**Kick-off: hexacopter camera drone**

A distributor that supplies rental houses wants a hexacopter camera drone with a three-axis gimbal for film crews. Rented aircraft travel in ordinary cars, come back damaged, and are put right on location by people who didn't build them. Plan for 1,000 a year.

**Carries**
- A mirrorless camera with lens, 680 g. The body reaches 52 mm to one side of the lens axis and 80 mm to the other. It has a 1/4-20 tripod thread, 33 mm below that axis.
- A six-cell, 22.2 V, 15 Ah pack of 2.1 kg.

**Flight**
- Take-off mass at most 9 kg, with camera and pack.
- Full thrust of 25 N at each rotor, on no more than 3,000 W in all.
- At least 10 minutes of hover.
- Dry weather, 0 to 40 °C, wind up to 8 m/s.
- At most 1.3 m across, ready to fly.

**Pictures**
- Endless pan, 30° of roll each way, tilt from straight down to 10° above level.
- In flight, nothing of the aircraft may show lower than 10° above the horizon, at any heading.
- No more than a tenth of the rotors' vibration may reach the camera.

**Handling**
- It comes apart by hand into pieces no longer than 550 mm.
- A damaged arm is changed without tools.
- It stands on its own with the pack in and the power off.

**Cost**
- Factory cost of 2,500 euros, without camera, pack and radio equipment.

We are a mid-sized maker of light electromechanical equipment, with our own machining, assembly and electronics test. The usual subcontractors do sheet metal, castings, plastics, rubber, composites, springs, circuit boards and finishing.

# The design

## What the limits mean in newtons

At 9 kg the aircraft weighs 88 N. Six rotors at 25 N give 150 N, so there is thrust to spare for climbing and gusts. The cases that size the structure are:

- 25 N upward at the end of an arm
- 44 N under each skid, standing at 9 kg
- 3,000 W / 22.2 V = 135 A from the pack, or 22.5 A an arm

## The largest rotors that fit in 1.3 m

Six rotors on a circle stand as far apart as its radius. Bigger discs hover on less power, so I go up until the width stops me.

| Propeller | Motor circle | Width | Result |
|---|---|---|---|
| 330 mm | 700 mm | about 1.02 m | 15% more induced power |
| **381 mm** | **800 mm** | **about 1.17 m** | chosen |
| 432 mm | 900 mm | about 1.32 m | too wide |

The arms rise 8° outward, which lifts the rotors about 45 mm (320 × sin 8°) away from the camera's view. Each motor also leans 3° sideways, in alternate directions. At full thrust this adds 25 × sin 3° × 0.4 m = 0.5 N·m of yaw per rotor, in the same sense as the motor's reaction, and helps to hold a heading in wind. The leans bring neighbouring blade tips to within about 12 mm.

The blades pivot on steel bushes, so they fold for the car and spin out straight.

## Arms that come off by hand

Fixed arms leave a frame over 800 mm wide. Arms that fold down would run into the battery tray and rails. So each arm comes off. Its root pin drops into a bracket, the arm swings up against the top board, and a buckle hooks a second pin. Sprung contacts make the electrical connection.

At full thrust the arm levers on the board's edge. The root pin, 24 mm further in, takes 25 × 283 / 24 = 295 N.

A 16 × 1 aluminium tube would carry the bending (25 × 300 / 166 mm³ = 45 MPa, and 6061-T6 yields at 240), but it needs machined fittings at both ends. At 6,000 arms a year, one polyamide moulding gives beam, root and motor ring together. Its lattice is closed below by a 1 mm aluminium cover, which works as the tension flange: 25 × 229 / 11 ≈ 520 N, or about 42 MPa at the first screw holes of its two prongs. Silicone gaskets with a thick and a thin end set the sideways lean, so one moulding serves both directions of rotation.

## Legs that leave the picture and still stand

Fixed legs would cross the view at many headings, so they swing up 73°. On 324 mm legs, with the gimbal on 39 mm hangers, the raised skid ends would stand 15° above the lens and come lower than 10° once the aircraft leaned more than 5° toward them. So the legs are 400 mm long, and 109 mm hangers carry the gimbal 70 mm lower. That puts the raised skid ends 229 mm above the lens at 615 mm, or 20°, and the autopilot holds the lean to 10°.

A servo directly on the leg fails: standing at 9 kg asks for 44 N × 155 mm = 6.8 N·m, and a standard servo stalls at 2.3.

I put a 20 mm crank and two links between them. With the leg down, the crank lies 2° past dead centre against a pin. The links carry 6.8 N·m / 23 mm ≈ 300 N, which presses the crank onto its stop with about 0.35 N·m. The servo can be off.

## A balanced camera on two soft stages

Geared servos bring backlash into the picture. Direct-drive motors have none, but they need a balanced load. I use one size on all three axes, each with two 10 × 19 × 5 bearings. The camera slides in the cradle and the pan arm slides on its block.

| Drive | Need | Available |
|---|---|---|
| Tilt, 0.8 kg, 5 mm off balance | 0.04 N·m | 0.11 |
| Roll, 1.2 kg, 5 mm off | 0.06 N·m | 0.11 |
| Pan, 1.5 kg, 5 mm off, aircraft leaning 20° | 0.03 N·m | 0.11 |
| Rotor, 22.5 A at 400 rpm/V | 0.54 N·m | 0.5 rated, 0.9 peak |

Full throttle is therefore a short-time load for the rotors.

The undercarriage hangs on six silicone dampers, each with a metal stop after 2.5 mm of stretch. The gimbal then rests on eight hollow balls. At an estimated 3.5 N/mm each, 2 kg rides at 19 Hz, while the rotors hover near 100 Hz.

## Where the money decides

Carbon tubes in place of aluminium rails, legs and skids would save about 0.14 kg. We have the mass in hand, so cost picks aluminium. The bottom board, the pods' plates and the tray are phenolic laminate for the same reason, and it insulates. Pieces used six times or more can pay for moulds. The bulky gimbal and retract pieces, needed once or twice, are milled, because a die-casting tool would be spread over too few.

| Pieces | Material | Process and what it asks |
|---|---|---|
| Arms, brackets, top covers, buckles, blades | PA6-GF30 | injection moulding; draft, even walls |
| Arm covers | aluminium 5052 | stamping; flat, countersunk holes |
| Heat sinks | aluminium A380 | die casting; drafted fins |
| Hubs, cranks, retract housings, gimbal arms and brackets | aluminium 6061 | milling; cutter radii in corners |
| Pod posts, braces, cover bushes, motor bases | aluminium 6061 | turning |
| Links, damper seats, wings | aluminium 6061 | laser cutting; flat outlines |
| Cradle | aluminium 5052 | laser cutting and bending |
| Rails and legs; skids | aluminium 6061; 7075 | sawn tube |
| Bottom board, pod plates, tray | phenolic laminate | routing |
| Dampers, gaskets, balls | silicone | rubber moulding |
| Motor shafts | stainless steel 420 | turned, hardened, ground |

Motor cores, gimbal motors, bearings, servos, slip ring, autopilot and radio units are bought.

## Power without a harness

The top board is both structure and power distributor, and saves a loom. The pack's leads end on its underside in potted lands. Wires run in each arm between lattice and cover to a speed controller in the pod. Gimbal leads pass through hollow shafts, and a slip ring frees the pan axis. Every lead between frame and undercarriage has a plug.

## Building and mending it

Brackets and electronics go between the boards first. Motors and pods are finished on the arms at the bench; then each arm enters hanging down, swings up and is buckled. The undercarriage is built round its rails and hung on six quarter-turn knobs. To change an arm, the crew unplugs and drops the undercarriage, opens the buckle and lets the arm swing down.

## Check against the brief

| Target | Verdict |
|---|---|
| Width 1.3 m | met, about 1.17 m |
| Pieces up to 550 mm | met, undercarriage 536 mm |
| Take-off mass 9 kg | met by the mass budget: 6.09 + 2.1 = 8.2 kg |
| 25 N a rotor on 3,000 W | to be tested; ideal power is 1.4 kW, so 47% overall efficiency is enough |
| 10 min hover | to be tested; 266 Wh usable / 1.1 kW ≈ 14 min |
| Clear view to 10° | met: 20° at the raised skids' far ends in level hover, and 20 − 10 = 10° at the most lean that the autopilot allows |
| Gimbal travel | pan and roll met: endless, and ±40°, of which 40 − 10 = 30° is left at the most lean; tilt, −120 to +15°, met up to 5° of lean and missed beyond: at 10° of lean a camera facing the lowered side looks only 15 − 10 = 5° above level. Before release the tilt must reach +20°, with its clearances checked |
| A tenth of the vibration | to be tested; 1 / ((100/19)² − 1) ≈ 4% without damping |
| Camera fits | met, 2 and 1 mm clear of the screw heads at its sides |
| Stands unpowered | met at rest, as the weight presses the cranks onto their stops with 0.35 N·m; hard landings to be tested |
| Arm change without tools | met: plugs, six knobs and one buckle, all worked by hand |
| 8 m/s wind; 0 to 40 °C | to be tested, the wind with the lean held to 10° |
| 2,500 euros | not costed; the parts list must be priced for 1,000 a year before release; served by one arm moulding, one gimbal motor size, and aluminium and phenolic instead of carbon |

Trade-offs I accept:

- A wide lens held level looks higher than 20°, so skid ends can show in its upper corners.
- Raised legs need their servos powered.
- The gimbal has no brakes and droops when off.
- Roll balance is fixed for this camera by drilled holes.
Still open, and due before release: the arm cover's bond needs a load test, and so does the silicone's stiffness.

One thing I don't accept: the rotors' supply has no fuse, since a blown one would drop the aircraft, and so a short can set it alight. Safety against fire is missed. Before release each arm needs its own fuse, the pack's lead needs one that blows only on a dead short, and a landing with one rotor dead must be tested. The fuses' types and places are still to be worked out. At an estimated 15 mΩ from the cells to an arm, a short draws 25 V / 15 mΩ ≈ 1,700 A, and a common blade fuse breaks only 1,000 A. An arm's fuse must also blow before the pack's. The model doesn't have the fuses yet.

design.py (build123d, millimetres) builds the pieces and their assembly, and ends with product, the parts list, where each made piece names the folder of its shop programs. Part 1 of 4:

FILE: design.py
"""Hexacopter camera drone, 800 mm motor diagonal, with retracting legs and a three-axis gimbal. The nose points to -x."""
import math

from build123d import *


DRAFT = 1
CLEAR = {2: 2.2, 2.5: 2.7, 3: 3.2}  # clearance holes by thread
SEAT_TIGHT, PIN_TIGHT = 0.01, 0.03  # interference of bearing seats (N7) and of pressed pins
SLIT, SAW_SLIT = 2.2, 1.2  # clamp slits: milled, sawn
SEAM_W, SEAM_DEPTH = 0.8, 0.4
CLAMP_PLAY, TUBE_LEAD = 0.05, 0.4  # of an open clamp on its tube; chamfer at the tube's ends

# Rotor layout. Arms 1 and 2 form the nose; hand 1 turns anticlockwise.
MOTOR_R, MOTOR_Z = 400, 511  # the motor's mounting face
DIHEDRAL, SIDE_LEAN = 8, 3
ARM_ANGLES = (150, 210, 270, 330, 30, 90)
HANDS = (1, -1, 1, -1, 1, -1)
HUB_ANGLES = (10, -16, 0, -4, 1, -4)
BLADES_FOLDED, BLADE_SWING = 96, (225, 246)  # from straight; from folded until the trailing edge meets the hub, or the leading edge a hub screw

# Arm, measured from the pod's centre on the parting plane
ARM_LENGTH, POD_R, POD_BORE = 350, 30, 26.4
ROOT_X, NECK_X = POD_R - ARM_LENGTH, -44
ROOT_W, TIP_W, BEAM_H, ARM_WALL, ROOT_WALL = 40, 24, 13, 4, 3
ARM_COVER_X, ARM_COVER_T, ARM_SCREW_X, PILOT_D = (-253, -46), 1, (-138.5, -52), 1.75
FORK_X, FORK_Y = (-229, -222, -217), (6.8, 15.9)  # the cover's crotch and shoulders; the edges of its prongs
SHELF_X, SHELF_Y, SHELF_T, SHELF_SCREW_AT = (-212, -200), 10, 3, [(-248.5, 12.6), (-237, 12.6), (-215, 14)]
STEP_R = 6  # where the beam leaves the deep root
ARM_COVER_HOLE, ARM_SCREW_HEAD = 2.6, 3.8  # ISO 7050 ST2.2
PARTING_DROP = 8  # under the motor's mounting face
RIM_TOP, RING_TOP, RING_BOTTOM, EAR_H, EAR_D = 3.6, 2, -5.2, 10, 11  # the ring is lower at its ears
LATTICE_FROM, LATTICE_TO, LATTICE_BAYS, LATTICE_RIB = -230, -47, 6, 2
HINGE_R, HINGE_Z, HINGE_D, HINGE_L = 93, 462, 4, 50
CATCH_Z, CATCH_D = 470.5, 3
CONTACT_X, CONTACT_Y, CONTACT_Z = -284, 12.7, 8.5
LEAF_T, LEAF_W, LEAF_TAIL, LEAF_FOOT, LEAF_RAMP, LEAF_TIP = 0.4, 8, 8, 4, 12.8, 3
LEAF_RISE, LEAF_FALL, LEAF_PRESET, LEAF_R, LEAF_HOLE, WIRE_HOLE = 35, 25, 3.5, 1.6, 2.4, 2.2
LEAF_SLIT, LEAF_SLIT_FROM = 0.8, 3  # up the ramp
POGO_X, POGO_Z = -305, 6
KNOB_R, SKIRT_Z, STEM_D, PADDLE_T = 160, 451, 7, 2.6
DETENT, DETENT_FLAT, DETENT_SLOPE, INSERT_D, INSERT_L = 0.6, 0.6, 35, 4, 5

# Pod, measured from the motor's mounting face
PLATE_T, POD_GAP, PLATE_R = 2, 18, 31
POST_AT, POST_D, POST_HEAD, POST_KEY = 22, 4.5, 1.2, 2.05
POSTS = [(x * POST_AT, y * POST_AT) for y in (1, -1) for x in (1, -1)]
POD_FLOOR = -PLATE_T - POD_GAP
GASKET_D, GASKET_HOLE, SQUEEZE = 8.5, 6.2, 0.15  # gaskets and dampers are drawn as moulded, and give by this share when fitted
SINK_R, FIN_H, FIN_T, FIN_L, FIN_PITCH, SINK_T = 29, 3.4, 1.8, 6.4, (4.4, 8.6), 1.5
SINK_SCREWS = [(0, 17.2), (0, -17.2)]
PAD_T, PAD_GAP, PAD_HOLE, SINK_BOSS_D, ESC_R, ESC_T = 0.6, 0.5, 5.4, 5.2, 24.5, 1.6

# Motor 4114
BASE_D, BASE_H, BELL_D, BELL_FROM, BELL_TO = 44, 7.5, 46.5, 8, 25
VENT_R = 15.5  # four holes for air, one of them for the phase leads too
MOTOR_HOLES = [(12.5 * math.cos(math.radians(a)), 12.5 * math.sin(math.radians(a))) for a in (45, 135, 225, 315)]  # 4 x M3 on 25
STATOR_D, STATOR_H, STATOR_Z, STATOR_BORE, SLOTS, POLES, AIR_GAP = 41, 14, 8.5, 12, 24, 22, 0.5
STATOR_TOP, RING_BORE, CAP_TOP, BOSS_D, FAN_TOP, VANES = STATOR_Z + STATOR_H, 44.5, 26.5, 19, 31, 12
B684, B6800 = (4, 9, 4), (10, 19, 5)  # bearings: bore, outside, width
SHAFT_D, BELL_SPRING_H, FAN_T, FAN_GAP = B684[0] - 0.01, 0.6, 1.2, 0.3
HUB_T, HUB_W, HUB_SCREW_Y, PIVOT_Y, WASHER_T, BLADE_ROOT_D, BLADE_ROOT_T, PROP_COVER_T = 5, 12, 6, 25, 0.5, 13, 4, 2
PROP_BOSS_D, PROP_BOSS_H = 10, 2  # the cones under the blade screws
PIVOT_D, PIVOT_SEAT, BLADE_SPRING_H = 6, 1, 0.5
BLADE_Z = FAN_TOP + HUB_T + WASHER_T
PROP_COVER_Z = BLADE_Z + BLADE_ROOT_T + BLADE_SPRING_H
PROP_D, PROP_PITCH = 381, 102
# span from the pivot, trailing edge, leading edge, thickness, share of the pitch angle
BLADE_ROWS = [(3.5, -5.2, 5.2, 3.6, 0), (13, -6.5, 5.6, 3.4, 0.15), (26, -13, 7.5, 3.1, 0.75), (42, -21, 9.5, 2.8, 1.2), (62, -21.5, 9.5, 2.6, 1.2),
              (95, -17.5, 8.3, 2.2, 1.15), (128, -12.5, 6.4, 1.8, 1.1), (152, -8.2, 4.6, 1.4, 1.05), (PROP_D / 2 - PIVOT_Y, -4, 2, 1.1, 1)]

# Centre frame
BOTTOM_Z, BOARD_T, FRAME_GAP = 454, 2, 21
DECK_Z = BOTTOM_Z + BOARD_T
ROOF_Z = DECK_Z + FRAME_GAP
TOP_Z = ROOF_Z + BOARD_T
LOBE_R, LOBE_W, WAIST_R = 117, 57, 108
OUTER_BOSS, INNER_BOSS, BRACKET_BOSS_D = (112, 24.3), (76, 14), 8.2
BACK_WALL_R, LEDGE_Z, LEDGE_LIP, DROP_R, CHEEK_PLAY = 80.9, HINGE_Z - HINGE_D / 2, 1.2, 87.4, 0.1
BRACE_D, BRACE_R, BRACE_ANGLES = 5, 66, (0, 120, 240)
COVER_T, BUCKLE_R, BUCKLE_Z, BUCKLE_W, LEVER_L, LEVER_ANGLE = 2, 108, 482.6, 9.5, 22, 35
COVER_BUSH_D, COVER_BUSH_FLANGE, COVER_BUSH_T = 4.6, 6.4, 0.6
BUCKLE_PIN_D, BUCKLE_PIN_L, BUCKLE_EYE_R, BUCKLE_WEB = 3, 16, 3.9, 3.6
BUCKLE_SWING, BUCKLE_TO_MAST = 110, 90
HOOK_T, HOOK_DEPTH, HOOK_BROW, HOOK_FLANGE, HOOK_CAM, HOOK_TRAVEL, HOOK_REACH = 9, 7.5, 9.5, 2.8, 7, 2.2, 4.5
THROAT_R, CLICK_ROOT_R, HOOK_NECK_R = 1.45, 1.5, 3
CLICK_T, CLICK_DROP, CLICK_FLEX, NOSE_AT, NOSE_R, NOSE_CATCH = 0.8, 9.3, 3.5, 17, 0.8, 0.3
RING_GAP, RING_POCKET = 0.3, 0.5  # an O-ring 3 x 1 in each side keeps the buckle where it is set
MAST_R, MAST_Z, MAST_D, PUCK_Z, PUCK_D, MAST_FOLD = 88, 491, 4, 602, 64, 80
TRANSMITTER_AT, TRANSMITTER_ANGLE, TRANSMITTER_SIZE = (69, -108), -46, (80, 28, 18)
TIE_X, TIE_W, TIE_T, TIE_HOLE = -29, 3.6, 1.2, 4.2  # the cable tie round the transmitter's inner end
PILOT_SCREW, PILOT_FOOT_T = (15, 7.5), 2  # in the pilot camera's foot

# Undercarriage; u is the distance from the centre plane
RAIL_U, RAIL_Z, RAIL_D, GEAR_LENGTH, PLUG_H, TUBE_WALL = 77.5, 418, 12, 460, 4, 1
RAIL_BORE = RAIL_D + CLAMP_PLAY
SEAT_Z, SEAT_T, DAMPER_D, DAMPER_H, DAMPER_NECK = 428, 3, 18, 12.5, 13
DAMPER_BORE, DAMPER_LIP, DAMPER_ROOF, BUSH_D, BUSH_T = 9.6, 1.7, 3, 4.6, 1
BUSH_L, KNOB_WASHER_D, KNOB_WASHER_T = 13.5, 7, 0.5  # ISO 7089 M3
DAMPER_STRETCH, STOP_BORE, STOP_HOLE, STOP_T = 2.5, 8.5, 6, 1  # the damper ring's stop for that washer
DAMPER_TOP = SEAT_Z + SEAT_T + DAMPER_H
CLAMP_X, CLAMP_T, CLAMP_SCREW = 125, 8, 9
SEAT_REACH = KNOB_R * math.cos(math.radians(30)) - CLAMP_X
SEAT_SHIFT = KNOB_R / 2 - RAIL_U
SEAT_HOLES = [(SEAT_REACH, way * CLAMP_SCREW - SEAT_SHIFT) for way in (-1, 1)]
PINCH_U, LUG_H, FOOT_SCREW = 10.5, 10, 3.2
SKID_D, SKID_END_D, SKID_END_L, SKID_END_WALL, GEAR_CLEAR_WIDTH = 16, 26, 34, 6, 484
SKID = ((GEAR_CLEAR_WIDTH + SKID_END_D) / 2, SKID_END_D / 2)
LEG_D, LEG_PIVOT, LEG_PIN_AT, LEG_TOP, TEE_FLOOR, TEE_TOP = 24, (100, 382), 32, 12, 16, 40
SOCKET_WINDOW = 6  # shows that the leg is home
LEG_ANGLE = math.degrees(math.atan2(SKID[0] - LEG_PIVOT[0], LEG_PIVOT[1] - SKID[1]))
LEG_LENGTH = math.dist(SKID, LEG_PIVOT)
CRANK_PIVOT, CRANK_L, PAST_CENTRE, SERVO_TRAVEL = (132, 396), 20, 2, 150
CHEEK_IN, CHEEK_OUT, CRANK_IN, CRANK_OUT, LINK_IN, LINK_T = 23.5, 30, 19, 23.2, 14.5, 4
LINK_EYE, LINK_WAIST = 8, 5
CROSS_Z, CROSS_D, CROSS_T, CROSS_SCREW_U, CROSS_SEAT, CROSS_WALL = 403, 14, 2, 87, 14, (392, 412)
SERVO_EARS_X, SERVO_HOLES = 42.5, [(u, z) for u in (14.65, -34.85) for z in (-5, 5)]  # standard servo, holes 49.5 x 10
SPLINE_TEETH, SPLINE_D, SPLINE_ROOT, SPLINE_PLAY, SPLINE_L = 25, 5.9, 5.34, 0.06, 3.5  # standard servo spline
GEAR_BOARD, GEAR_BOARD_AT, GEAR_SCREW, GEAR_COVER_H, GEAR_COVER_WALL = (56, 22, 1.6), (119, 416), 24, 7.5, 1.3
GEAR_SPACER = 3  # lifts the plugs over the crank's screw
SPRING_RING_AT, SPRING_EYE, SPRING_L, SPRING_FREE, SPRING_D, SPRING_WIRE = 167, 17.5, 72, 32, 5.5, 0.6
STAY_PIN_R, STAY_PIN_LEAD = 17, 58  # ahead of the knee, so that the spring holds the crank on its stop
STAY_D, STAY_EYE, STAY_EYE_STEPS = 1.2, 4.2, [(180, 1.5), (50, 2.2)]  # each eye: bend, then straight
TRAY_X, TRAY_Z, TRAY_W, TRAY_HANGER_T, BAR_T, TRAY_SCREW_Y = (57, 154), 369, 96, 8, 3, 28
TRAY_PAD, SUNK_HEAD = (10, 46, 2), 5.6
STRAP_X, STRAP_Y, STRAP_SKEW, STRAP_T = 105, 41, 7, 1.5

# Gimbal; its heights are measured from the ground
PAN, ROLL, TILT = 0, 2, -20
PAN_X, PAN_Z = -130, 280  # the pan motor's output face
ROLL_X, ROLL_Z, YOKE_X = 78, 177, 58  # from the pan axis: the roll motor's output face, the yoke's tube
TILT_AT, TILT_Y = (-97, 0), -63.5  # from the yoke's tube: the tilt axis, level with the roll axis for balance, and the tilt motor's output face
YOKE_SHIFT = 3  # sideways in the roll hub, to where yoke and camera balance about the roll axis
MOUNT_X, MOUNT_Z, MOUNT_T, BALL_H, BALL_D, BALL_NECK, GIMBAL_HANGER_T = 86.5, 309, 3, 10.5, 17, 12, 10
BALL_WALL, BALL_SHOULDER = 1, 0.7
BALLS = [(69, 70), (42, 76)]
WING_Z = MOUNT_Z + BALL_H
BOX, BOX_FLOOR, LID_T, BOX_SCREW = (64, 72), 305, 2, (27.5, 31.5)
DRUM_D, DRUM_FROM, DRUM_TO, NECK_D, PAN_D, DRUM_SCREW_R = 46, 8, 33.7, 26, 38, 20.5
DRUM_SEAM = 14  # groove round the bright drums
SKIRT_FROM, SKIRT_BORE, PLUG_ROOM, CAP_T = 29.9, 40, 3.3, 1.2  # the black cap of the roll and tilt motors
RING_SCREWS, COVER_SCREWS = (30, 150, 270), (90, 210, 330)
TORQUER_D, TORQUER_Z, TORQUER_H, AXIS_BOARD_Z, AXIS_BOARD_D, AXIS_BOARD_T = 35, 11, 11, 32.5, 36.6, 1.2
FLANGE_D, FLANGE_Z, FLANGE_SCREW_R, REAR_BEARING_Z, CABLE_BORE = 24, -5, 8.5, 23, 6
PRELOAD_H, SHIELD_Z, MAGNET_Z, SHAFT_END, LEDGE_R = 1, 27.7, 29.2, 32.3, 17.3
GIMBAL_TUBE_D, POST_X, POST_FROM, POST_TO, HEAD_FROM, HEAD_TO = 20, 64, ROLL_Z + 27.5, 262, ROLL_Z + 25.5, ROLL_Z + 36.5
PAN_ARM_W, SLIDER_W, SLIDER_H, SLIDER_SCREWS, SLOT_Z = 26, 20, 12, (-10, 4), 267
NEAR_ARM, FAR_ARM, TUBE_SEAT = (TILT_Y - 4, 20), (88, 14), 11  # inner face and thickness
CRADLE_T, CRADLE_R, CRADLE_FAR, CAMERA_BASE, CAMERA_SCREW_X = 3, 3, 86, -33, 16
CAMERA_SHIFT, CAMERA_DROP = -13, 2  # along the slot and down, to where the camera balances about the tilt axis
CRADLE_FLOOR = CAMERA_BASE - CAMERA_DROP
ACCESS_D, HDMI_PORT = 4.5, (34, -51.4, 16)
CRADLE_NEAR = TILT_Y - FLANGE_Z
LOCK_Z, PHASE_PIN = SKIRT_FROM + 2, 0.8
MAGNET_D, MAGNET_T, SENSOR_GAP = 18, 3, 0.4  # the angle sensor lies beside the ring, in 160 mT along the radius and 48 mT across it
CABLE_WAY_Z, CABLE_WAY_W, PAN_LEAD_X, PAN_LEAD_D, SLIP_SCREW_R = DRUM_TO + PLUG_ROOM / 2, 8, 18, 10, 9
LENS_X = -3
TILT_STOP = (17, 140)  # radius and angle of the pin that keeps a dead camera from winding up its leads

# Where the leads meet the boards
BATTERY_PADS, BATTERY_LAND = [(59, 13.5), (59, -13.5)], (19, 14)  # plus and minus, on the underside only
POTTING_RIM, POTTING_H = 1.5, 7
LAND_R, POGO_R, POGO_Y, LAND_HOLE = 100.5, 96.8, 2.5, 2
SIGNAL_R, SIGNAL_SOCKETS = 104, [(waist, aside) for waist in (60, 120) for aside in (-16.5, -9, 9)]  # at the rim, between two arms
LEAD_CLAMP, LEAD_CLAMP_X, LEAD_Y, LEAD_SCREW_Y, BATTERY_LEAD_D = (8, 27, 4), 103, 3.6, 10, 5.5
OUTLETS = {"power module": (42, 36), "gimbal": (-62, 0), "gear": (-36, -42), "video": (34, -56)}
ESC_POWER, ESC_SIGNAL, ESC_PHASES = [(-19.5, 5.5), (-19.5, -5.5)], (-21, 0), [(16, 11.4), (18, 0), (16, -11.4)]
AXIS_LEADS, AXIS_LEAD_R = (160, 180, 200), 15.3
AXIS_SOCKETS = {"in": (8.6, 0), "on": (0.5, 11.4), "5 V": (0.5, -11.4)}
GEAR_PLUGS, GEAR_BUTTON, GEAR_LAMP = {"supply": -16.5, "right servo": -8, "left servo": 1.5, "receiver": 11}, (16.4, 6), (16.4, 1.4)

EXTERNAL_CIRCLIP_T = 1  # ring thickness
EXTERNAL_CIRCLIP_LUG = 3.3  # height of the lugs, across the ring
EXTERNAL_CIRCLIP_B = 1.8  # ring's width opposite the gap
EXTERNAL_CIRCLIP_HOLE = 1.5  # plier holes
EXTERNAL_CIRCLIP_WIDE = 3.0  # width of a lug, along the ring
EXTERNAL_CIRCLIP_GROOVE = 9.6  # groove diameter
EXTERNAL_CIRCLIP_GAP = 2.4  # gap between the lugs, fitted

MIN = (Align.CENTER, Align.CENTER, Align.MIN)
MAX = (Align.CENTER, Align.CENTER, Align.MAX)
UP, DOWN = (0, 0, 1), (0, 0, -1)
BEAM = Pos(MOTOR_R, 0, MOTOR_Z) * Rot(0, -DIHEDRAL, 0) * Pos(0, 0, -PARTING_DROP)


def polar(r, angle):
    return r * math.cos(math.radians(angle)), r * math.sin(math.radians(angle))


def swung(origin, length, angle, aside=0):
    """The point (u, z) that lies length from origin, angle outward from plumb, and aside of that line."""
    c, s = polar(1, angle)
    return origin[0] + length * s + aside * c, origin[1] - length * c + aside * s


def bearing_of(a, b):
    """The angle of the line from a to b, outward from plumb."""
    return math.degrees(math.atan2(b[0] - a[0], a[1] - b[1]))


def on_beam(r, z):
    """A radius and a height as x and z of the arm."""
    p = (BEAM.inverse() * Pos(r, 0, z)).position
    return p.X, p.Z


LEG_PIN = swung(LEG_PIVOT, LEG_PIN_AT, LEG_ANGLE)
CRANK_ANGLE = bearing_of(CRANK_PIVOT, LEG_PIN) - PAST_CENTRE
KNEE = swung(CRANK_PIVOT, CRANK_L, CRANK_ANGLE)
LINK_L = math.dist(KNEE, LEG_PIN)
STOP_PIN = swung(CRANK_PIVOT, 10, CRANK_ANGLE, -6.02)
STAY_PIN = swung(CRANK_PIVOT, STAY_PIN_R, CRANK_ANGLE + STAY_PIN_LEAD)
SPRING_FOOT = swung(LEG_PIVOT, SPRING_RING_AT - 3.1, LEG_ANGLE, SPRING_EYE)
STAY_L = math.dist(STAY_PIN, SPRING_FOOT) - SPRING_L
ESC_Z = POD_FLOOR + FIN_H + SINK_T + PAD_GAP


def stay_swing(turn):
    """How far the spring draws the stay round on its pin when the servo has turned so far."""
    knee = swung(CRANK_PIVOT, CRANK_L, CRANK_ANGLE + turn)
    reach = math.dist(LEG_PIVOT, knee)
    leg = bearing_of(LEG_PIVOT, knee) - math.degrees(math.acos((LEG_PIN_AT ** 2 + reach ** 2 - LINK_L ** 2) / (2 * LEG_PIN_AT * reach)))
    pin = swung(CRANK_PIVOT, STAY_PIN_R, CRANK_ANGLE + STAY_PIN_LEAD + turn)
    return bearing_of(pin, swung(LEG_PIVOT, SPRING_RING_AT - 3.1, leg, SPRING_EYE)) - bearing_of(STAY_PIN, SPRING_FOOT) - turn


def drill(at, along, d, depth):
    with Locations(Plane(origin=at, z_dir=along)):
        Cylinder(d / 2, depth, align=MIN, mode=Mode.SUBTRACT)


def block(x, y, z, mode=Mode.ADD):
    with Locations((sum(x) / 2, sum(y) / 2, sum(z) / 2)):
        Box(abs(x[1] - x[0]), abs(y[1] - y[0]), abs(z[1] - z[0]), mode=mode)


def patch(x, y, r=0, mode=Mode.ADD):
    with Locations((sum(x) / 2, sum(y) / 2)):
        if r:
            RectangleRounded(abs(x[1] - x[0]), abs(y[1] - y[0]), r, mode=mode)
        else:
            Rectangle(abs(x[1] - x[0]), abs(y[1] - y[0]), mode=mode)


def discs(places, d, mode=Mode.ADD):
    with Locations(*places):
        Circle(d / 2, mode=mode)


def outline(points, r=0, plane=Plane.XY):
    """A polygon with corners of radius r."""
    with BuildSketch(plane) as sketch:
        Polygon(*points, align=None)
        if r:
            fillet(sketch.vertices(), r)
    return sketch.sketch


def oblong(x, y, r=0):
    with BuildSketch() as sketch:
        patch(x, y, r)
    return sketch.sketch


def spots(places, d):
    with BuildSketch() as sketch:
        discs(places, d)
    return sketch.sketch


def drafted(sketch, start, end, angle=DRAFT, mode=Mode.ADD):
    """A prism from height start to height end, narrowing toward end."""
    solids = [Solid.extrude_taper(face, (0, 0, abs(end - start)), angle) for face in sketch.faces()]
    add([(s if end > start else s.mirror(Plane.XY)).translate((0, 0, start)) for s in solids], mode=mode)


def turned(profile):
    """A solid of revolution about Z from (radius, height) points."""
    with BuildPart() as part:
        revolve(outline(profile, plane=Plane.XZ), Axis.Z)
    return part.part


def tube(d, wall, start, end):
    return turned([(d / 2 - wall, start), (d / 2, start), (d / 2, end), (d / 2 - wall, end)])


def led_in_tube(d, start, end):
    r, c = d / 2, TUBE_LEAD
    return turned([(r - TUBE_WALL, start), (r - c, start), (r, start + c), (r, end - c), (r - c, end), (r - TUBE_WALL, end)])


def round_corners(sketch, r, where=lambda v: True):
    """Rounds the sharp corners of the sketch being built."""
    sharp = []
    for v in sketch.vertices():
        ways = [e.tangent_at(0 if (e @ 0 - Vector(v)).length < 1e-5 else 1) for e in sketch.edges() if min((e @ 0 - Vector(v)).length, (e @ 1 - Vector(v)).length) < 1e-5]
        if len(ways) == 2 and abs(ways[0].dot(ways[1])) < 0.99 and where(v):
            sharp.append(v)
    fillet(sharp, r)


# ---------------------------------------------------------------- standard parts

def make_screw(d, length, button=False):
    """ISO 4762 cap screw or ISO 7380 button head screw."""
    head, high, key = ({2.5: (4.7, 1.4, 1.5), 3: (5.7, 1.65, 2)} if button else {2: (3.8, 2, 1.5), 2.5: (4.5, 2.5, 2), 3: (5.5, 3, 2.5)})[d]
    crown = [(head / 2, 0.2 * high), (0.4 * head, 0.65 * high), (0.25 * head, high)] if button else [(head / 2, high)]
    with BuildPart() as screw:
        add(turned([(0, -length), (d / 2, -length), (d / 2, 0), (head / 2, 0), *crown, (0, high)]))
        with BuildSketch(Plane.XY.offset(high)):
            RegularPolygon(key / 2, 6, major_radius=False)
        extrude(amount=-0.55 * high, mode=Mode.SUBTRACT)
    return screw.part


def make_sunk_screw():
    """ISO 10642 M2.5 x 5."""
    with BuildPart() as screw:
        add(turned([(0, -5), (1.25, -5), (1.25, 1.25 - SUNK_HEAD / 2), (SUNK_HEAD / 2, 0), (0, 0)]))
        with BuildSketch():
            RegularPolygon(0.75, 6, major_radius=False)
        extrude(amount=-1.1, mode=Mode.SUBTRACT)
    return screw.part


def make_set_screw():
    with BuildPart() as screw:
        add(turned([(0, -3), (0.75, -3), (1, -2.76), (1, 0), (0, 0)]))
        with BuildSketch():
            RegularPolygon(0.45, 6, major_radius=False)
        extrude(amount=-1.56, mode=Mode.SUBTRACT)
    return screw.part


def make_tapping_screw():
    return turned([(0, -6.5), (0.2, -6.5), (1.1, -4.74), (1.1, 0), (2.1, 0), (2.1, 1.06), (1.4, 1.83), (0, 1.83)])


def make_dowel(d, length):
    c = d / 10
    return turned([(0, 0), (d / 2 - c, 0), (d / 2, c), (d / 2, length - c), (d / 2 - c, length), (0, length)])


def make_o_ring(bore, cord):
    with BuildPart() as ring:
        Torus((bore + cord) / 2, cord / 2)
    return ring.part


def make_nut():
    with BuildPart() as nut:
        with BuildSketch():
            RegularPolygon(2.5, 6, major_radius=False)
            Circle(1.25, mode=Mode.SUBTRACT)
        extrude(amount=2)
    return nut.part


def make_lock_nut():
    """ISO 10511 M2.5."""
    with BuildPart() as nut:
        add(make_nut())
        add(turned([(1.25, 2), (2.35, 2), (2.35, 2.4), (2, 2.75), (1.25, 2.75)]))
    return nut.part


def make_clip(groove, outside, t, mouth):
    with BuildPart() as clip:
        with BuildSketch():
            Circle(outside / 2)
            Circle(groove / 2, mode=Mode.SUBTRACT)
            patch((0, outside), (-mouth / 2, mouth / 2), mode=Mode.SUBTRACT)
        extrude(amount=t)
    return clip.part


def make_external_circlip_ring():
    inner = EXTERNAL_CIRCLIP_GROOVE / 2  # it sits on the groove's floor
    across = EXTERNAL_CIRCLIP_GAP / 2 + EXTERNAL_CIRCLIP_WIDE / 2  # from the middle to a plier hole
    with BuildPart() as ring:
        with BuildSketch() as flat:
            with Locations((0, 0.2 * EXTERNAL_CIRCLIP_B)):
                Circle(inner + 0.8 * EXTERNAL_CIRCLIP_B)  # off centre: the ring thins towards its lugs
            with Locations((-across, -0.6 * inner), (across, -0.6 * inner)):
                Rectangle(EXTERNAL_CIRCLIP_WIDE, inner + EXTERNAL_CIRCLIP_LUG, align=(Align.CENTER, Align.MAX))
            Circle(inner + EXTERNAL_CIRCLIP_LUG, mode=Mode.INTERSECT)
            Circle(inner, mode=Mode.SUBTRACT)
            Rectangle(EXTERNAL_CIRCLIP_GAP, inner + 2 * EXTERNAL_CIRCLIP_LUG, align=(Align.CENTER, Align.MAX), mode=Mode.SUBTRACT)
            fillet(flat.vertices(), 0.15 * EXTERNAL_CIRCLIP_B)
            down = math.sqrt((inner + EXTERNAL_CIRCLIP_LUG - EXTERNAL_CIRCLIP_HOLE) ** 2 - across**2)
            with Locations((-across, -down), (across, -down)):
                Circle(EXTERNAL_CIRCLIP_HOLE / 2, mode=Mode.SUBTRACT)  # for the pliers
        extrude(amount=EXTERNAL_CIRCLIP_T)
    return ring.part


def make_wave_washer(bore, outside, t, high):
    """Three waves, at the working height."""
    turns, wave = [math.radians(10 * i) for i in range(36)], (high - t) / 2
    rims = [Edge.make_spline([(d / 2 * math.cos(a), d / 2 * math.sin(a), wave + wave * math.cos(3 * a)) for a in turns], periodic=True) for d in (bore, outside)]
    with BuildPart() as washer:
        extrude(Face.make_surface_from_curves(*rims), amount=t, dir=UP)
    return washer.part


def make_inner_ring(d, outside, w):
    return tube(d + 0.32 * (outside - d), 0.16 * (outside - d), 0, w)


def make_outer_ring(d, outside, w):
    shield, rim = d / 2 + 0.16 * (outside - d) + 0.05, outside / 2 - 0.14 * (outside - d)
    return turned([(shield, 0.3), (rim, 0.3), (rim, 0), (outside / 2, 0), (outside / 2, w), (rim, w), (rim, w - 0.3), (shield, w - 0.3)])


# ---------------------------------------------------------------- arm and pod

def beam_half_width(x):
    return min(ROOT_W, TIP_W + (ROOT_W - TIP_W) * (x - NECK_X) / (LATTICE_FROM - NECK_X)) / 2


def both_sides(points):
    return [(x, -y) for x, y in points] + points[::-1]


SHELF_SCREWS = [(x, way * y) for x, y in SHELF_SCREW_AT for way in (1, -1)]
ARM_SCREWS = SHELF_SCREWS + [(x, way * (beam_half_width(x) - 2.9)) for x in ARM_SCREW_X for way in (1, -1)]
KNOB_X = on_beam(KNOB_R, (ROOF_Z + SKIRT_Z) / 2)[0]


def detent_flank(rise):
    """Half the width of the knob's keel, and of its groove, so far above the flat."""
    return DETENT_FLAT / 2 + rise / math.tan(math.radians(DETENT_SLOPE))


def inner(x):
    return beam_half_width(x) - ARM_WALL


def lattice_windows():
    with BuildSketch() as lattice:
        Polygon(*both_sides([(x, inner(x)) for x in (LATTICE_FROM, LATTICE_TO)]), align=None)
        steps = [LATTICE_FROM + (LATTICE_TO - LATTICE_FROM) * k / LATTICE_BAYS for k in range(LATTICE_BAYS + 1)]
        for a, b in zip(steps, steps[1:]):
            for way in (1, -1):
                ends = Vector(a, way * (inner(a) + 1)), Vector(b, -way * (inner(b) + 1))
                with Locations((ends[0] + ends[1]) / 2):
                    Rectangle((ends[1] - ends[0]).length + 2, LATTICE_RIB, rotation=math.degrees(math.atan2((ends[1] - ends[0]).Y, b - a)), mode=Mode.SUBTRACT)
    return [face.fillet_2d(0.8, face.vertices()) for face in lattice.sketch.faces()]


def make_shelf_cores():
    """The windows beside the knob and in the first bay, which reach down to the shelves."""
    with BuildPart() as cores:
        drafted(Sketch([face for face in lattice_windows() if face.center().X < SHELF_X[0]]), BEAM_H / 2 + 2, SHELF_T - BEAM_H / 2)
        for way in (1, -1):
            drafted(oblong((KNOB_X - 12.5, KNOB_X + 11.5), (way * 6.3, way * (ROOT_W / 2 - ARM_WALL)), 1), 12, SHELF_T - BEAM_H / 2)
    return cores.part


def make_arm(drilled=True):
    """Lattice beam with the root at -x and the pod's ring round the origin. The wires lie in the channel between the ribs and the cover, whose prongs lie on a shelf inside each wall of the root."""
    top, swing = ROOF_Z - 0.05, ROOF_Z - 0.05 - HINGE_Z
    windows = Sketch([face for face in lattice_windows() if face.center().X > SHELF_X[0]])
    with BuildSketch() as root_windows:
        patch((ROOT_X + ROOT_WALL, KNOB_X - 13.5), (-5.4, 5.4), 1)
        for way in (1, -1):
            patch((ROOT_X + ROOT_WALL, KNOB_X - 15), (way * 8.2, way * 17.2), 1)
            patch((NECK_X - 0.5, NECK_X + 7), (way * 1.2, way * 7.6), 1)
    shelf = [(ARM_COVER_X[0], inner(KNOB_X) + 1), (ARM_COVER_X[0], SHELF_Y + 2), (ARM_COVER_X[0] + 2, SHELF_Y), (SHELF_X[0], SHELF_Y), (SHELF_X[1], inner(SHELF_X[1]) + 1), (LATTICE_FROM, inner(KNOB_X) + 1)]
    with BuildSketch() as slot:  # the knob's paddle passes along the arm and drops into a groove across it
        with Locations((KNOB_X, 0)):
            Rectangle(21, PADDLE_T + 1)
            SlotOverall(11.5, STEM_D + 0.7)
    with BuildSketch() as disc:
        Circle(POD_R)
    with BuildSketch() as ears:
        discs(POSTS, EAR_D)
    with BuildSketch() as bore:
        Circle(POD_BORE + 0.1)
    with BuildSketch() as bosses:
        discs([(CONTACT_X, way * CONTACT_Y) for way in (1, -1)], 5.4)
    with BuildSketch(Plane.XZ) as side:
        with BuildLine():
            Polyline(on_beam(HINGE_R - swing, HINGE_Z), on_beam(HINGE_R - swing, DECK_Z + 0.5), on_beam(KNOB_R - 12, DECK_Z + 0.5), on_beam(KNOB_R - 11, SKIRT_Z),
                     on_beam(KNOB_R + 13, SKIRT_Z), (KNOB_X + 15, -BEAM_H / 2), (NECK_X, -BEAM_H / 2), (NECK_X + 10, RING_BOTTOM), (POD_R + 5, RING_BOTTOM), (POD_R + 5, RIM_TOP),
                     (NECK_X + 12, RIM_TOP), (NECK_X, BEAM_H / 2), (LATTICE_FROM + 12, BEAM_H / 2), on_beam(KNOB_R + 8, top), on_beam(HINGE_R, top))
            RadiusArc(on_beam(HINGE_R, top), on_beam(HINGE_R - swing, HINGE_Z), -swing)
        make_face()
        fillet(side.vertices().sort_by_distance((KNOB_X + 15, -BEAM_H / 2))[0], STEP_R)
    plan = outline(both_sides([(ROOT_X, ROOT_W / 2), (LATTICE_FROM, ROOT_W / 2), (NECK_X, TIP_W / 2), (-20, TIP_W / 2 - 1)]))
    channel = outline(both_sides([(ROOT_X + ROOT_WALL - 0.2, 17.7), (KNOB_X - 15, 17.7), (KNOB_X - 13, inner(KNOB_X) + 0.5), (LATTICE_FROM, inner(KNOB_X) + 0.5), (NECK_X, inner(NECK_X) + 0.5), (-15, inner(NECK_X) - 0.6)]))
    groove = outline([on_beam(KNOB_R + way * detent_flank(rise), top - DETENT + rise) for way, rise in ((-1, 0), (1, 0), (1, 1), (-1, 1))], plane=Plane.XZ)
    with BuildPart() as arm:
        for end in (21, -21):
            drafted(plan, 0, end)
            drafted(disc.sketch, 0, end)
        drafted(channel, -22, 0, mode=Mode.SUBTRACT)
        drafted(oblong((KNOB_X - 13.4, KNOB_X + 13.4), (-6.2, 6.2), 2), 0, -21)
        for way in (1, -1):  # the root's ribs at full depth, after a gap for the signal lead
            drafted(outline([(x, way * y) for x, y in ((POGO_X + 7, 5.3), (KNOB_X - 19, 5.3), (KNOB_X - 11, 3), (KNOB_X - 11, 5.8), (KNOB_X - 19, 8.1), (POGO_X + 7, 8.1))][::way]), 0, -21)
            drafted(outline([(x, way * y) for x, y in shelf][::way]), 0, -BEAM_H / 2)
        extrude(side.sketch, amount=POD_R + 5, both=True, mode=Mode.INTERSECT)
        drafted(windows, BEAM_H / 2 + 2, -0.2, mode=Mode.SUBTRACT)
        drafted(root_windows.sketch, 20, -0.01, 0.75, Mode.SUBTRACT)
        add(make_shelf_cores(), mode=Mode.SUBTRACT)
        for start in (12, -21):
            drafted(slot.sketch, start, 0, 0.6, Mode.SUBTRACT)
            drafted(bore.sketch, start / 3, 0, mode=Mode.SUBTRACT)
        extrude(groove, amount=8, both=True, mode=Mode.SUBTRACT)
        drafted(spots(POSTS, EAR_D + 1), RIM_TOP + 1, RING_TOP, mode=Mode.SUBTRACT)
        drafted(spots(ARM_SCREWS[len(SHELF_SCREWS):], 5), 0, -BEAM_H / 2)
        drafted(spots(SHELF_SCREWS, 4.7), SHELF_T - BEAM_H / 2, 1.2)
        for x, y in ARM_SCREWS:
            drill((x, y, -BEAM_H / 2), UP, PILOT_D, 6.2)
        for end in (RING_TOP, RING_TOP - EAR_H):
            drafted(ears.sketch, 0, end)
        for x, y in POSTS:
            drill((x, y, RING_TOP), DOWN, GASKET_HOLE, EAR_H)
        drafted(oblong((POGO_X - 1.5, POGO_X + 1.5), (-6.5, 6.5)), 0, POGO_Z)
        drafted(bosses.sketch, 0, CONTACT_Z)
        for way in (1, -1):
            drafted(oblong((ROOT_X + 2, ROOT_X + 15), (way * 5.4, way * 8.2)), 0, -2.5)  # deepens the ribs under the hinge pin
            drafted(oblong((CONTACT_X - 1.1, CONTACT_X + 1.1), (way * 7, way * 18.5)), 0, CONTACT_Z - 0.5)
            drill((CONTACT_X, way * CONTACT_Y, CONTACT_Z), DOWN, PILOT_D, 7)
        if drilled:
            for (x, z), d in ((on_beam(HINGE_R, HINGE_Z), HINGE_D), (on_beam(BUCKLE_R, CATCH_Z), CATCH_D)):
                drill((x, -ROOT_W, z), (0, 1, 0), d - PIN_TIGHT, 2 * ROOT_W)
    return arm.part


def arm_cover_corners():
    (root, tip), (crotch, neck, shoulder), (slot, prong) = ARM_COVER_X, FORK_X, FORK_Y
    return both_sides([(crotch, slot), (root, slot), (root, prong), (neck, prong), *[(x, beam_half_width(x) - 0.2) for x in (shoulder, tip)]])


def make_arm_cover():
    """The beam's lower flange, and the floor of the wires' channel. Its prongs run on into the deep root, bonded with epoxy to the flamed and primed shelves, where six screws could bear its whole pull."""
    with BuildPart() as cover:
        with BuildSketch():
            add(outline(arm_cover_corners(), 2))
            discs(ARM_SCREWS, ARM_COVER_HOLE, Mode.SUBTRACT)
        extrude(amount=ARM_COVER_T)
        with Locations(*[(x, y, ARM_COVER_T) for x, y in ARM_SCREWS]):
            Cone(ARM_COVER_HOLE / 2, ARM_SCREW_HEAD / 2, (ARM_SCREW_HEAD - ARM_COVER_HOLE) / 2, align=MAX, mode=Mode.SUBTRACT)
    return cover.part


def make_arm_cover_screw():
    return turned([(0, -6.3), (0.2, -6.3), (1.1, -4.6), (1.1, 1.1 - ARM_SCREW_HEAD / 2), (ARM_SCREW_HEAD / 2, 0), (ARM_SCREW_HEAD / 2, 0.2), (0, 0.2)])


def leaf_line():
    foot = (-LEAF_FOOT, LEAF_T / 2)
    crest = (foot[0] - polar(LEAF_RAMP, LEAF_RISE)[0], foot[1] + polar(LEAF_RAMP, LEAF_RISE)[1])
    return [(LEAF_TAIL, LEAF_T / 2), foot, crest, (crest[0] - polar(LEAF_TIP, LEAF_FALL)[0], crest[1] - polar(LEAF_TIP, LEAF_FALL)[1])]


def make_power_contact():
    """Leaf with two fingers that press on a pad under the top board; the arm's wire is soldered into its tail."""
    with BuildPart() as leaf:
        with BuildSketch(Plane.XZ):
            with BuildLine():
                FilletPolyline(*leaf_line(), radius=LEAF_R + LEAF_T / 2)
            trace(line_width=LEAF_T)
        extrude(amount=LEAF_W / 2, both=True)
        with Locations(Pos(-LEAF_FOOT, 0, LEAF_T / 2) * Rot(0, LEAF_RISE, 0)):
            block((-2 * LEAF_RAMP, -LEAF_SLIT_FROM), (-LEAF_SLIT / 2, LEAF_SLIT / 2), (-5, 2), Mode.SUBTRACT)
        drill((0, 0, 0), UP, LEAF_HOLE, LEAF_T)
        drill((LEAF_TAIL - 2.7, 0, 0), UP, WIRE_HOLE, LEAF_T)
    return leaf.part


def make_signal_contact():  # its plungers are drawn pressed in
    with BuildPart() as pogo:
        Box(4, 10, 7, align=MIN)
        with Locations((0, -POGO_Y, 7), (0, POGO_Y, 7)):
            Cylinder(0.75, 3.4, align=MIN)
    return pogo.part


def make_gasket():
    """Thick end up; turned over on the other side of the pod, it leans the motor sideways."""
    lean = POST_AT * math.tan(math.radians(SIDE_LEAN))
    low, high, end = -EAR_H / 2 - lean, EAR_H / 2 - lean, POD_GAP / 2
    bottom, top, waist = (a + (b - a) / (1 - SQUEEZE) for a, b in ((low, -end), (high, end), (POST_D / 2, GASKET_HOLE / 2)))
    return turned([(POST_D / 2, bottom), (GASKET_D / 2, bottom), (GASKET_D / 2, low), (waist, low), (waist, high), (GASKET_D / 2, high), (GASKET_D / 2, top), (POST_D / 2, top)])


def make_pod_post(socket=True):
    """Sets the gasket's squeeze; a key in its head holds it while the screw is turned."""
    r, top = POST_D / 2, POD_GAP + PLATE_T
    with BuildPart() as post:
        add(turned([(0, 2), (1, 2), (1, -POST_HEAD), (3, -POST_HEAD), (3.4, -0.8), (3.4, 0), (r, 0), (r, top - 0.3), (r - 0.3, top), (1.25, top), (1.25, top - 6), (0, top - 6)]))
        if socket:
            with BuildSketch(Plane.XY.offset(-POST_HEAD)):
                RegularPolygon(POST_KEY / 2, 6, major_radius=False)
            extrude(amount=2, mode=Mode.SUBTRACT)
    return post.part


def pod_plate_outline():
    with BuildSketch() as plate:
        Circle(PLATE_R)
        discs(POSTS, 10)
        round_corners(plate, 4)
    return plate.sketch


def make_motor_plate():
    with BuildPart() as plate:
        with BuildSketch():
            add(pod_plate_outline())
            discs(POSTS, CLEAR[2.5], Mode.SUBTRACT)
            discs(MOTOR_HOLES, CLEAR[3], Mode.SUBTRACT)
            discs([(0, 0)], 10, Mode.SUBTRACT)
            discs([polar(VENT_R, a) for a in range(0, 360, 90)], 8, Mode.SUBTRACT)
        extrude(amount=PLATE_T)
    return plate.part


def make_pod_plate():
    with BuildPart() as plate:
        with BuildSketch():
            add(pod_plate_outline())
            discs(POSTS, POST_D + 0.1, Mode.SUBTRACT)
            discs(SINK_SCREWS, CLEAR[2.5], Mode.SUBTRACT)
            for x in (-16, 0, 16):  # vents
                with Locations((x, 0)):
                    SlotOverall(22, 9, rotation=90, mode=Mode.SUBTRACT)
        extrude(amount=PLATE_T)
    return plate.part


def make_heat_sink():
    """Base on z = 0, fins below. The board is screwed down on two bosses, which set the pad's squeeze."""
    grid = [(i * FIN_PITCH[0], j * FIN_PITCH[1]) for i in range(-6, 7) for j in range(-3, 4)]
    with BuildSketch() as fins:
        for x, y in grid:
            reach = min(abs(y) + FIN_L / 2, math.sqrt(max((SINK_R - 0.4) ** 2 - (abs(x) + FIN_T / 2) ** 2, 0)))
            if reach - abs(y) > -0.8 and all(math.dist((x, y), p) > 9.5 for p in POSTS) and all(math.dist((x, y), p) > 1 for p in SINK_SCREWS):
                way = math.copysign(1, y)
                patch((x - FIN_T / 2, x + FIN_T / 2), (y - way * FIN_L / 2, way * reach))
    with BuildSketch() as bosses:
        discs(SINK_SCREWS, SINK_BOSS_D)
    with BuildPart() as sink:
        with BuildSketch():
            Circle(SINK_R)
            discs(POSTS, EAR_D + 1.6, Mode.SUBTRACT)
        extrude(amount=SINK_T)
        drafted(fins.sketch, 0, -FIN_H, 4)
        drafted(bosses.sketch, 0, -FIN_H, 3)
        drafted(bosses.sketch, SINK_T, SINK_T + PAD_GAP, 3)
        for x, y in SINK_SCREWS:
            drill((x, y, -FIN_H), UP, CLEAR[2.5], FIN_H + SINK_T + PAD_GAP)
    return sink.part


def make_esc_disc(t, hole):
    with BuildPart() as disc:
        with BuildSketch():
            Circle(ESC_R)
            discs(SINK_SCREWS, hole, Mode.SUBTRACT)
        extrude(amount=t)
    return disc.part


def make_speed_controller():
    return make_esc_disc(ESC_T, CLEAR[2.5])


def make_thermal_pad():
    return make_esc_disc(PAD_T, PAD_HOLE)


# ---------------------------------------------------------------- rotor

def make_motor_base(drilled=True):
    r, seat, w, tube_r = BASE_D / 2, (B684[1] - SEAT_TIGHT) / 2, B684[2], STATOR_BORE / 2 - 0.015
    grooves = [p for z in (2, 4.6) for p in ((r, z), (r - 0.5, z), (r - 0.5, z + 1), (r, z + 1))]
    with BuildPart() as base:
        add(turned([(seat + 0.3, 0), (r - 0.3, 0), (r, 0.3), *grooves, (r, BASE_H), (r - 1.7, BASE_H), (r - 1.7, 4), (7, 4), (7, STATOR_Z), (tube_r, STATOR_Z), (tube_r, STATOR_TOP - 0.3), (tube_r - 0.3, STATOR_TOP),
                    (seat + 0.3, STATOR_TOP), (seat, STATOR_TOP - 0.3), (seat, STATOR_TOP - w), (3.9, STATOR_TOP - w), (3.9, w), (seat, w), (seat, 0.3)]))
        if drilled:
            for x, y in MOTOR_HOLES:
                drill((x, y, 0), UP, 3, 4)
            for a in range(0, 360, 90):
                drill((*polar(VENT_R, a), 0), UP, 7, 4)
    return base.part


def make_stator_stack():
    with BuildPart() as stack:
        with BuildSketch():
            Circle(STATOR_D / 2)
            Circle(STATOR_BORE / 2, mode=Mode.SUBTRACT)
            with PolarLocations(16, SLOTS):
                Rectangle(10, 1.7, mode=Mode.SUBTRACT)
        extrude(amount=STATOR_H)
    return stack.part


def make_stator_windings():
    with BuildPart() as coils:
        for start in (-2, STATOR_H):
            add(tube(39, 8, start, start + 2))
        with PolarLocations(15.5, SLOTS):
            Box(7, 1.6, STATOR_H, align=MIN)
    return coils.part

def make_magnets():
    with BuildPart() as magnets:
        add(tube(RING_BORE - 0.04, (RING_BORE - 0.04 - STATOR_D) / 2 - AIR_GAP, 0, STATOR_H))
        with PolarLocations(STATOR_D / 2 + AIR_GAP, POLES):
            Box(1.6, 1, STATOR_H, align=MIN, mode=Mode.SUBTRACT)
    return magnets.part


def make_flux_ring():
    inside, r = RING_BORE / 2, BELL_D / 2
    return turned([(inside + 0.3, BELL_FROM), (r, BELL_FROM), (r, BELL_TO), (inside + 0.3, BELL_TO), (inside, BELL_TO - 0.3), (inside, BELL_FROM + 0.3)])


def make_bell_cap(drilled=True):
    spigot, boss, bore = RING_BORE / 2 - 0.015, BOSS_D / 2, (B684[0] - PIN_TIGHT) / 2
    with BuildPart() as cap:
        add(turned([(bore, STATOR_TOP + BELL_SPRING_H), (4, STATOR_TOP + BELL_SPRING_H), (4, BELL_TO), (spigot - 1.7, BELL_TO), (spigot - 1.7, BELL_TO - 2), (spigot - 0.3, BELL_TO - 2),
                    (spigot, BELL_TO - 1.7), (spigot, BELL_TO), (BELL_D / 2, BELL_TO), (BELL_D / 2, CAP_TOP), (boss, CAP_TOP), (boss, FAN_TOP - 0.3), (boss - 0.3, FAN_TOP), (bore, FAN_TOP)]))
        if drilled:
            for way in (1, -1):
                drill((0, way * HUB_SCREW_Y, FAN_TOP), DOWN, 3, FAN_TOP - BELL_TO)
            for a in range(0, 360, 60):  # cooling air
                drill((*polar(15, a), CAP_TOP), DOWN, 8, CAP_TOP - BELL_TO)
    return cap.part


def make_motor_shaft():
    """Slides through both bearings; its upper end centres the hub."""
    r, top = SHAFT_D / 2, FAN_TOP + HUB_T - 1
    return turned([(0, -2), (r - 0.3, -2), (r, -1.7), (r, -0.65), (1.6, -0.65), (1.6, 0), (r, 0), (r, top - 0.3), (r - 0.3, top), (0, top)])  # groove for DIN 6799 3.2


def make_fan():
    """Shroud on z = 0 with radial vanes under it."""
    with BuildSketch() as vanes:
        with PolarLocations(17.6, VANES):
            Rectangle(10.4, 1.1)
    with BuildPart() as fan:
        add(tube(BELL_D - 0.5, (BELL_D - 0.6 - BOSS_D) / 2, 0, FAN_T))
        drafted(vanes.sketch, 0, CAP_TOP - FAN_TOP + FAN_GAP + FAN_T)
    return fan.part


def make_hub():
    with BuildPart() as hub:
        with BuildSketch() as bar:
            SlotCenterToCenter(2 * PIVOT_Y, HUB_W, rotation=90)
            Circle(BOSS_D / 2)
            round_corners(bar, 8)
            Circle(B684[0] / 2, mode=Mode.SUBTRACT)
            discs([(0, way * PIVOT_Y) for way in (1, -1)], 3, Mode.SUBTRACT)
            discs([(0, way * HUB_SCREW_Y) for way in (1, -1)], CLEAR[3], Mode.SUBTRACT)
        extrude(amount=HUB_T)
        for way in (1, -1):
            drill((0, way * PIVOT_Y, HUB_T), DOWN, PIVOT_D, PIVOT_SEAT)
    return hub.part


def make_blade_bush():
    """Stands in the hub at z = 0. The screw clamps the cover on it, so hub and cover share the blade's pull and the blade stays free."""
    r, top = PIVOT_D / 2 - 0.01, PROP_COVER_Z - FAN_TOP - HUB_T
    return turned([(CLEAR[3] / 2, -PIVOT_SEAT), (r - 0.2, -PIVOT_SEAT), (r, 0.2 - PIVOT_SEAT), (r, top - 0.2), (r - 0.2, top), (CLEAR[3] / 2, top)])


def make_prop_cover():
    with BuildPart() as cover:
        with BuildSketch() as bar:
            Rectangle(7, 2 * PIVOT_Y)
            discs([(0, way * PIVOT_Y) for way in (1, -1)], HUB_W)
            round_corners(bar, 6)
        extrude(amount=PROP_COVER_T)
        for way in (1, -1):
            with Locations((0, way * PIVOT_Y, PROP_COVER_T)):
                Cone(PROP_BOSS_D / 2, PROP_BOSS_D / 2 - PROP_BOSS_H, PROP_BOSS_H, align=MIN)
            drill((0, way * PIVOT_Y, 0), UP, CLEAR[3], PROP_COVER_T + PROP_BOSS_H)
    return cover.part


def blade_edges(row):
    """The trailing and the leading edge of one row as (y, z of the underside), the height of their lands, and the radius under the nose."""
    span, back, front, thick, share = row
    slope = share * PROP_PITCH / (2 * math.pi * (span + PIVOT_Y))
    land = 2.2 if span < 5 else 1.2 if span < 15 else 0.6  # the least that the mould fills
    return (back, 0.2 + back * slope), (front, 0.2 + front * slope), land, 0.2 * thick


def make_blade(hand=1):
    """Flat-bottomed aerofoil with a round nose, along +x from the pivot; hand 1 leads with +y."""
    with BuildPart() as blade:
        for row in BLADE_ROWS:
            (y0, z0), (y1, z1), land, nose = blade_edges(row)
            chord = lambda share, rise=0: (y1 + share * (y0 - y1), z1 + share * (z0 - z1) + rise)
            crest, chin = (8 * row[3] - nose - 2 * land) / 6, chord(2.5 * nose / (y1 - y0))
            with BuildSketch(Plane.YZ.offset(row[0])):
                with BuildLine():
                    Polyline((y0, z0 + land), (y0, z0), chin)
                    Bezier(chin, chord(0.005), chord(0, nose))
                    Line(chord(0, nose), chord(0, nose + land))
                    Bezier(chord(0, nose + land), chord(0.03, crest), chord(0.45, crest), (y0, z0 + land))
                make_face()
        loft()
        Cylinder(BLADE_ROOT_D / 2, BLADE_ROOT_T, align=MIN)
        drill((0, 0, 0), UP, PIVOT_D + 0.1, BLADE_ROOT_T)
        if hand < 0:
            mirror(about=Plane.XZ, mode=Mode.REPLACE)
    return blade.part


def make_blade_ccw():
    return make_blade(1)


def make_blade_cw():
    return make_blade(-1)


# ---------------------------------------------------------------- centre frame

def mirrored(spot):
    return [(spot[0], way * spot[1]) for way in (1, -1)]


def about_centre(spot, angle):
    c, s = polar(1, angle)
    return spot[0] * c - spot[1] * s, spot[0] * s + spot[1] * c


def frame_outline():
    return outline([about_centre(p, a) for a in sorted(ARM_ANGLES) for p in ((LOBE_R, -LOBE_W / 2), (LOBE_R, LOBE_W / 2), polar(WAIST_R, 30))], 4)


BRACKET_BOSSES = mirrored(OUTER_BOSS) + mirrored(INNER_BOSS)
BRACES = [polar(BRACE_R, a) for a in BRACE_ANGLES] + [about_centre(p, a) for a in ARM_ANGLES for p in BRACKET_BOSSES]
PILOT_SCREWS = mirrored((PILOT_SCREW[0] - LOBE_R, PILOT_SCREW[1]))
TIE_HOLES = [tuple(a + b for a, b in zip(TRANSMITTER_AT, about_centre(p, TRANSMITTER_ANGLE))) for p in mirrored((TIE_X, (TRANSMITTER_SIZE[1] + TIE_T) / 2))]


def make_top_board(plated=True):
    """The power distributor: six lobes, each with a notch for a buckle."""
    with BuildPart() as board:
        with BuildSketch():
            add(frame_outline())
            with PolarLocations(BUCKLE_R + 5, 6, start_angle=ARM_ANGLES[4]):
                RectangleRounded(20, BUCKLE_W + 1.4, 1, mode=Mode.SUBTRACT)
            with PolarLocations(89, 6):
                SlotOverall(22, 9, mode=Mode.SUBTRACT)
            discs(BRACES + PILOT_SCREWS, CLEAR[2.5], Mode.SUBTRACT)
            if plated:
                discs([about_centre(p, a) for a in ARM_ANGLES for p in mirrored((LAND_R, CONTACT_Y))], LAND_HOLE, Mode.SUBTRACT)
        extrude(amount=BOARD_T)
    return board.part


def make_bottom_board():
    """Notched so that each arm can hang straight down."""
    with BuildPart() as board:
        with BuildSketch():
            add(frame_outline())
            with PolarLocations(BACK_WALL_R + 24.5, 6, start_angle=ARM_ANGLES[4]):
                RectangleRounded(50, ROOT_W + 1, 1.6, mode=Mode.SUBTRACT)
            with PolarLocations(DROP_R, 6, start_angle=ARM_ANGLES[4]):
                RectangleRounded(HINGE_D + 1.4, HINGE_L + 2, 1.6, mode=Mode.SUBTRACT)
            discs([polar(84, a) for a in range(0, 360, 60)], 14, Mode.SUBTRACT)
            discs(BRACES + mirrored((LEAD_CLAMP_X, LEAD_SCREW_Y)), CLEAR[2.5], Mode.SUBTRACT)
            discs(TIE_HOLES, TIE_HOLE, Mode.SUBTRACT)
        extrude(amount=BOARD_T)
    return board.part


def make_potting():
    """Silicone over a battery lead's soldered end, which lies along +x under the board at z = 0."""
    x, y = (size / 2 + POTTING_RIM for size in BATTERY_LAND)
    with BuildPart() as potting:
        drafted(oblong((-x, x), (-y, y), 3), 0, -POTTING_H, 10)
        with BuildSketch(Plane.YZ.offset(-6)):
            SlotCenterToCenter(BATTERY_LEAD_D, BATTERY_LEAD_D + 0.1, rotation=90)
        extrude(amount=2 * x, mode=Mode.SUBTRACT)
    return potting.part


def make_lead_clamp():
    """One of two jaws that grip the battery leads and hold them off the board's edge; z = 0 is its back."""
    x, y, high = LEAD_CLAMP
    with BuildPart() as jaw:
        drafted(oblong((-x / 2, x / 2), (-y / 2, y / 2), 2), 0, high)
        for way in (1, -1):
            drill((-x, way * LEAD_Y, high + 0.1), (1, 0, 0), BATTERY_LEAD_D, 2 * x)
            drill((0, way * LEAD_SCREW_Y, 0), UP, CLEAR[2.5], high)
    return jaw.part


def make_arm_bracket(drilled=True):
    """Two cheeks and a back wall. The arm's pin rises through a channel in each cheek and drops over a lip into a vee, whose floor is z = 0.
    A brace is pressed through each of the four bosses and takes the screws of both boards, so no screw bears on plastic."""
    face, wall, pin_room = ROOT_W / 2 + CHEEK_PLAY, 2.6, HINGE_L / 2 + 0.6
    top, bottom, channel = ROOF_Z - LEDGE_Z, DECK_Z - LEDGE_Z, DROP_R - HINGE_D / 2 - 0.5
    walls = [oblong((BACK_WALL_R - wall, BACK_WALL_R), (-face - 1, face + 1))]
    for way in (1, -1):
        walls += [oblong((BACK_WALL_R - wall, OUTER_BOSS[0]), (way * face, way * (face + wall))), oblong((channel - wall, HINGE_R + 2.2 + wall), (way * face, way * (pin_room + wall)))]
    with BuildSketch() as bosses:
        discs(BRACKET_BOSSES, BRACKET_BOSS_D)
    with BuildPart() as bracket:
        for sketch in walls + [bosses.sketch]:
            drafted(sketch, 0, top, 0.6)
            drafted(sketch, 0, bottom, 0.6)
        drafted(oblong((channel, HINGE_R + HINGE_D / 2 + 0.25), (-pin_room, pin_room)), top, 0, 0.6, Mode.SUBTRACT)
        drafted(oblong((channel, DROP_R + HINGE_D / 2 + 0.3), (-pin_room, pin_room)), bottom, 0, 0.6, Mode.SUBTRACT)
        flat, lip = HINGE_D / 2 * math.tan(math.radians(22.5)) + 0.01, DROP_R + HINGE_D / 2 + 0.3
        for y in (-face - 0.02, pin_room + 0.5):
            for flank in ([(lip, 0), (HINGE_R - flat, 0), (HINGE_R - flat - LEDGE_LIP, LEDGE_LIP), (lip + 0.1, LEDGE_LIP)], [(HINGE_R + flat, 0), (HINGE_R + flat + 2, 0), (HINGE_R + flat + 2, 2)]):
                extrude(outline(flank, plane=Plane.XZ.offset(-y)), amount=pin_room + 0.48 - face, dir=(0, -1, 0))
        for end in (top, bottom):
            drafted(spots(BRACKET_BOSSES, BRACE_D - 0.8 + 2 * abs(end) * math.tan(math.radians(0.6))), end, 0, 0.6, Mode.SUBTRACT)
        if drilled:
            for x, y in BRACKET_BOSSES:
                drill((x, y, top), DOWN, BRACE_D - PIN_TIGHT, FRAME_GAP)
    return bracket.part


def make_brace():
    r = BRACE_D / 2
    return turned([(0, 7), (1.25, 7), (1.25, 0), (r - 0.3, 0), (r, 0.3), (r, FRAME_GAP - 0.3), (r - 0.3, FRAME_GAP), (1.25, FRAME_GAP), (1.25, FRAME_GAP - 7), (0, FRAME_GAP - 7)])


def make_cover_bush():
    """Takes the screw's force through the top cover to the board; its flange lies flush."""
    bore, r, flange, under = CLEAR[2.5] / 2, COVER_BUSH_D / 2, COVER_BUSH_FLANGE / 2, COVER_T - COVER_BUSH_T
    return turned([(bore, 0), (r - 0.2, 0), (r, 0.2), (r, under), (flange, under), (flange, COVER_T), (bore, COVER_T)])


def make_top_cover(drilled=True):
    """Stiffens the board's lobe and carries the buckle between two lugs."""
    lug_in, pivot = BUCKLE_W / 2 + RING_GAP, BUCKLE_Z - TOP_Z
    with BuildPart() as cover:
        extrude(outline(both_sides([(INNER_BOSS[0] - 5, 18), (94, LOBE_W / 2), (LOBE_R, LOBE_W / 2)]), 5), amount=COVER_T)
        with BuildSketch(Plane.XZ) as hump:
            with BuildLine():
                ThreePointArc((BUCKLE_R - 8.5, COVER_T), (BUCKLE_R, pivot + 3.5), (BUCKLE_R + 8.5, COVER_T))
                Line((BUCKLE_R - 8.5, COVER_T), (BUCKLE_R + 8.5, COVER_T))
            make_face()
        with BuildPart() as lugs:
            drafted(oblong((BUCKLE_R - 9, BUCKLE_R + 9), (-lug_in - 3.2, lug_in + 3.2)), COVER_T, pivot + 4)
            extrude(hump.sketch, amount=10, both=True, mode=Mode.INTERSECT)
        drafted(oblong((BUCKLE_R - 6, LOBE_R + 5), (-lug_in - 0.07, lug_in + 0.07)), pivot + 4, 0, mode=Mode.SUBTRACT)
        for x, y in BRACKET_BOSSES:
            drill((x, y, 0), UP, COVER_BUSH_D + 0.2, COVER_T)
            drill((x, y, COVER_T), DOWN, COVER_BUSH_FLANGE + 0.2, COVER_BUSH_T)
        if drilled:
            drill((BUCKLE_R, -10, pivot), (0, 1, 0), BUCKLE_PIN_D + 0.1, 20)
    return cover.part


HOOK_SHANK = CATCH_D / 2 + HOOK_TRAVEL
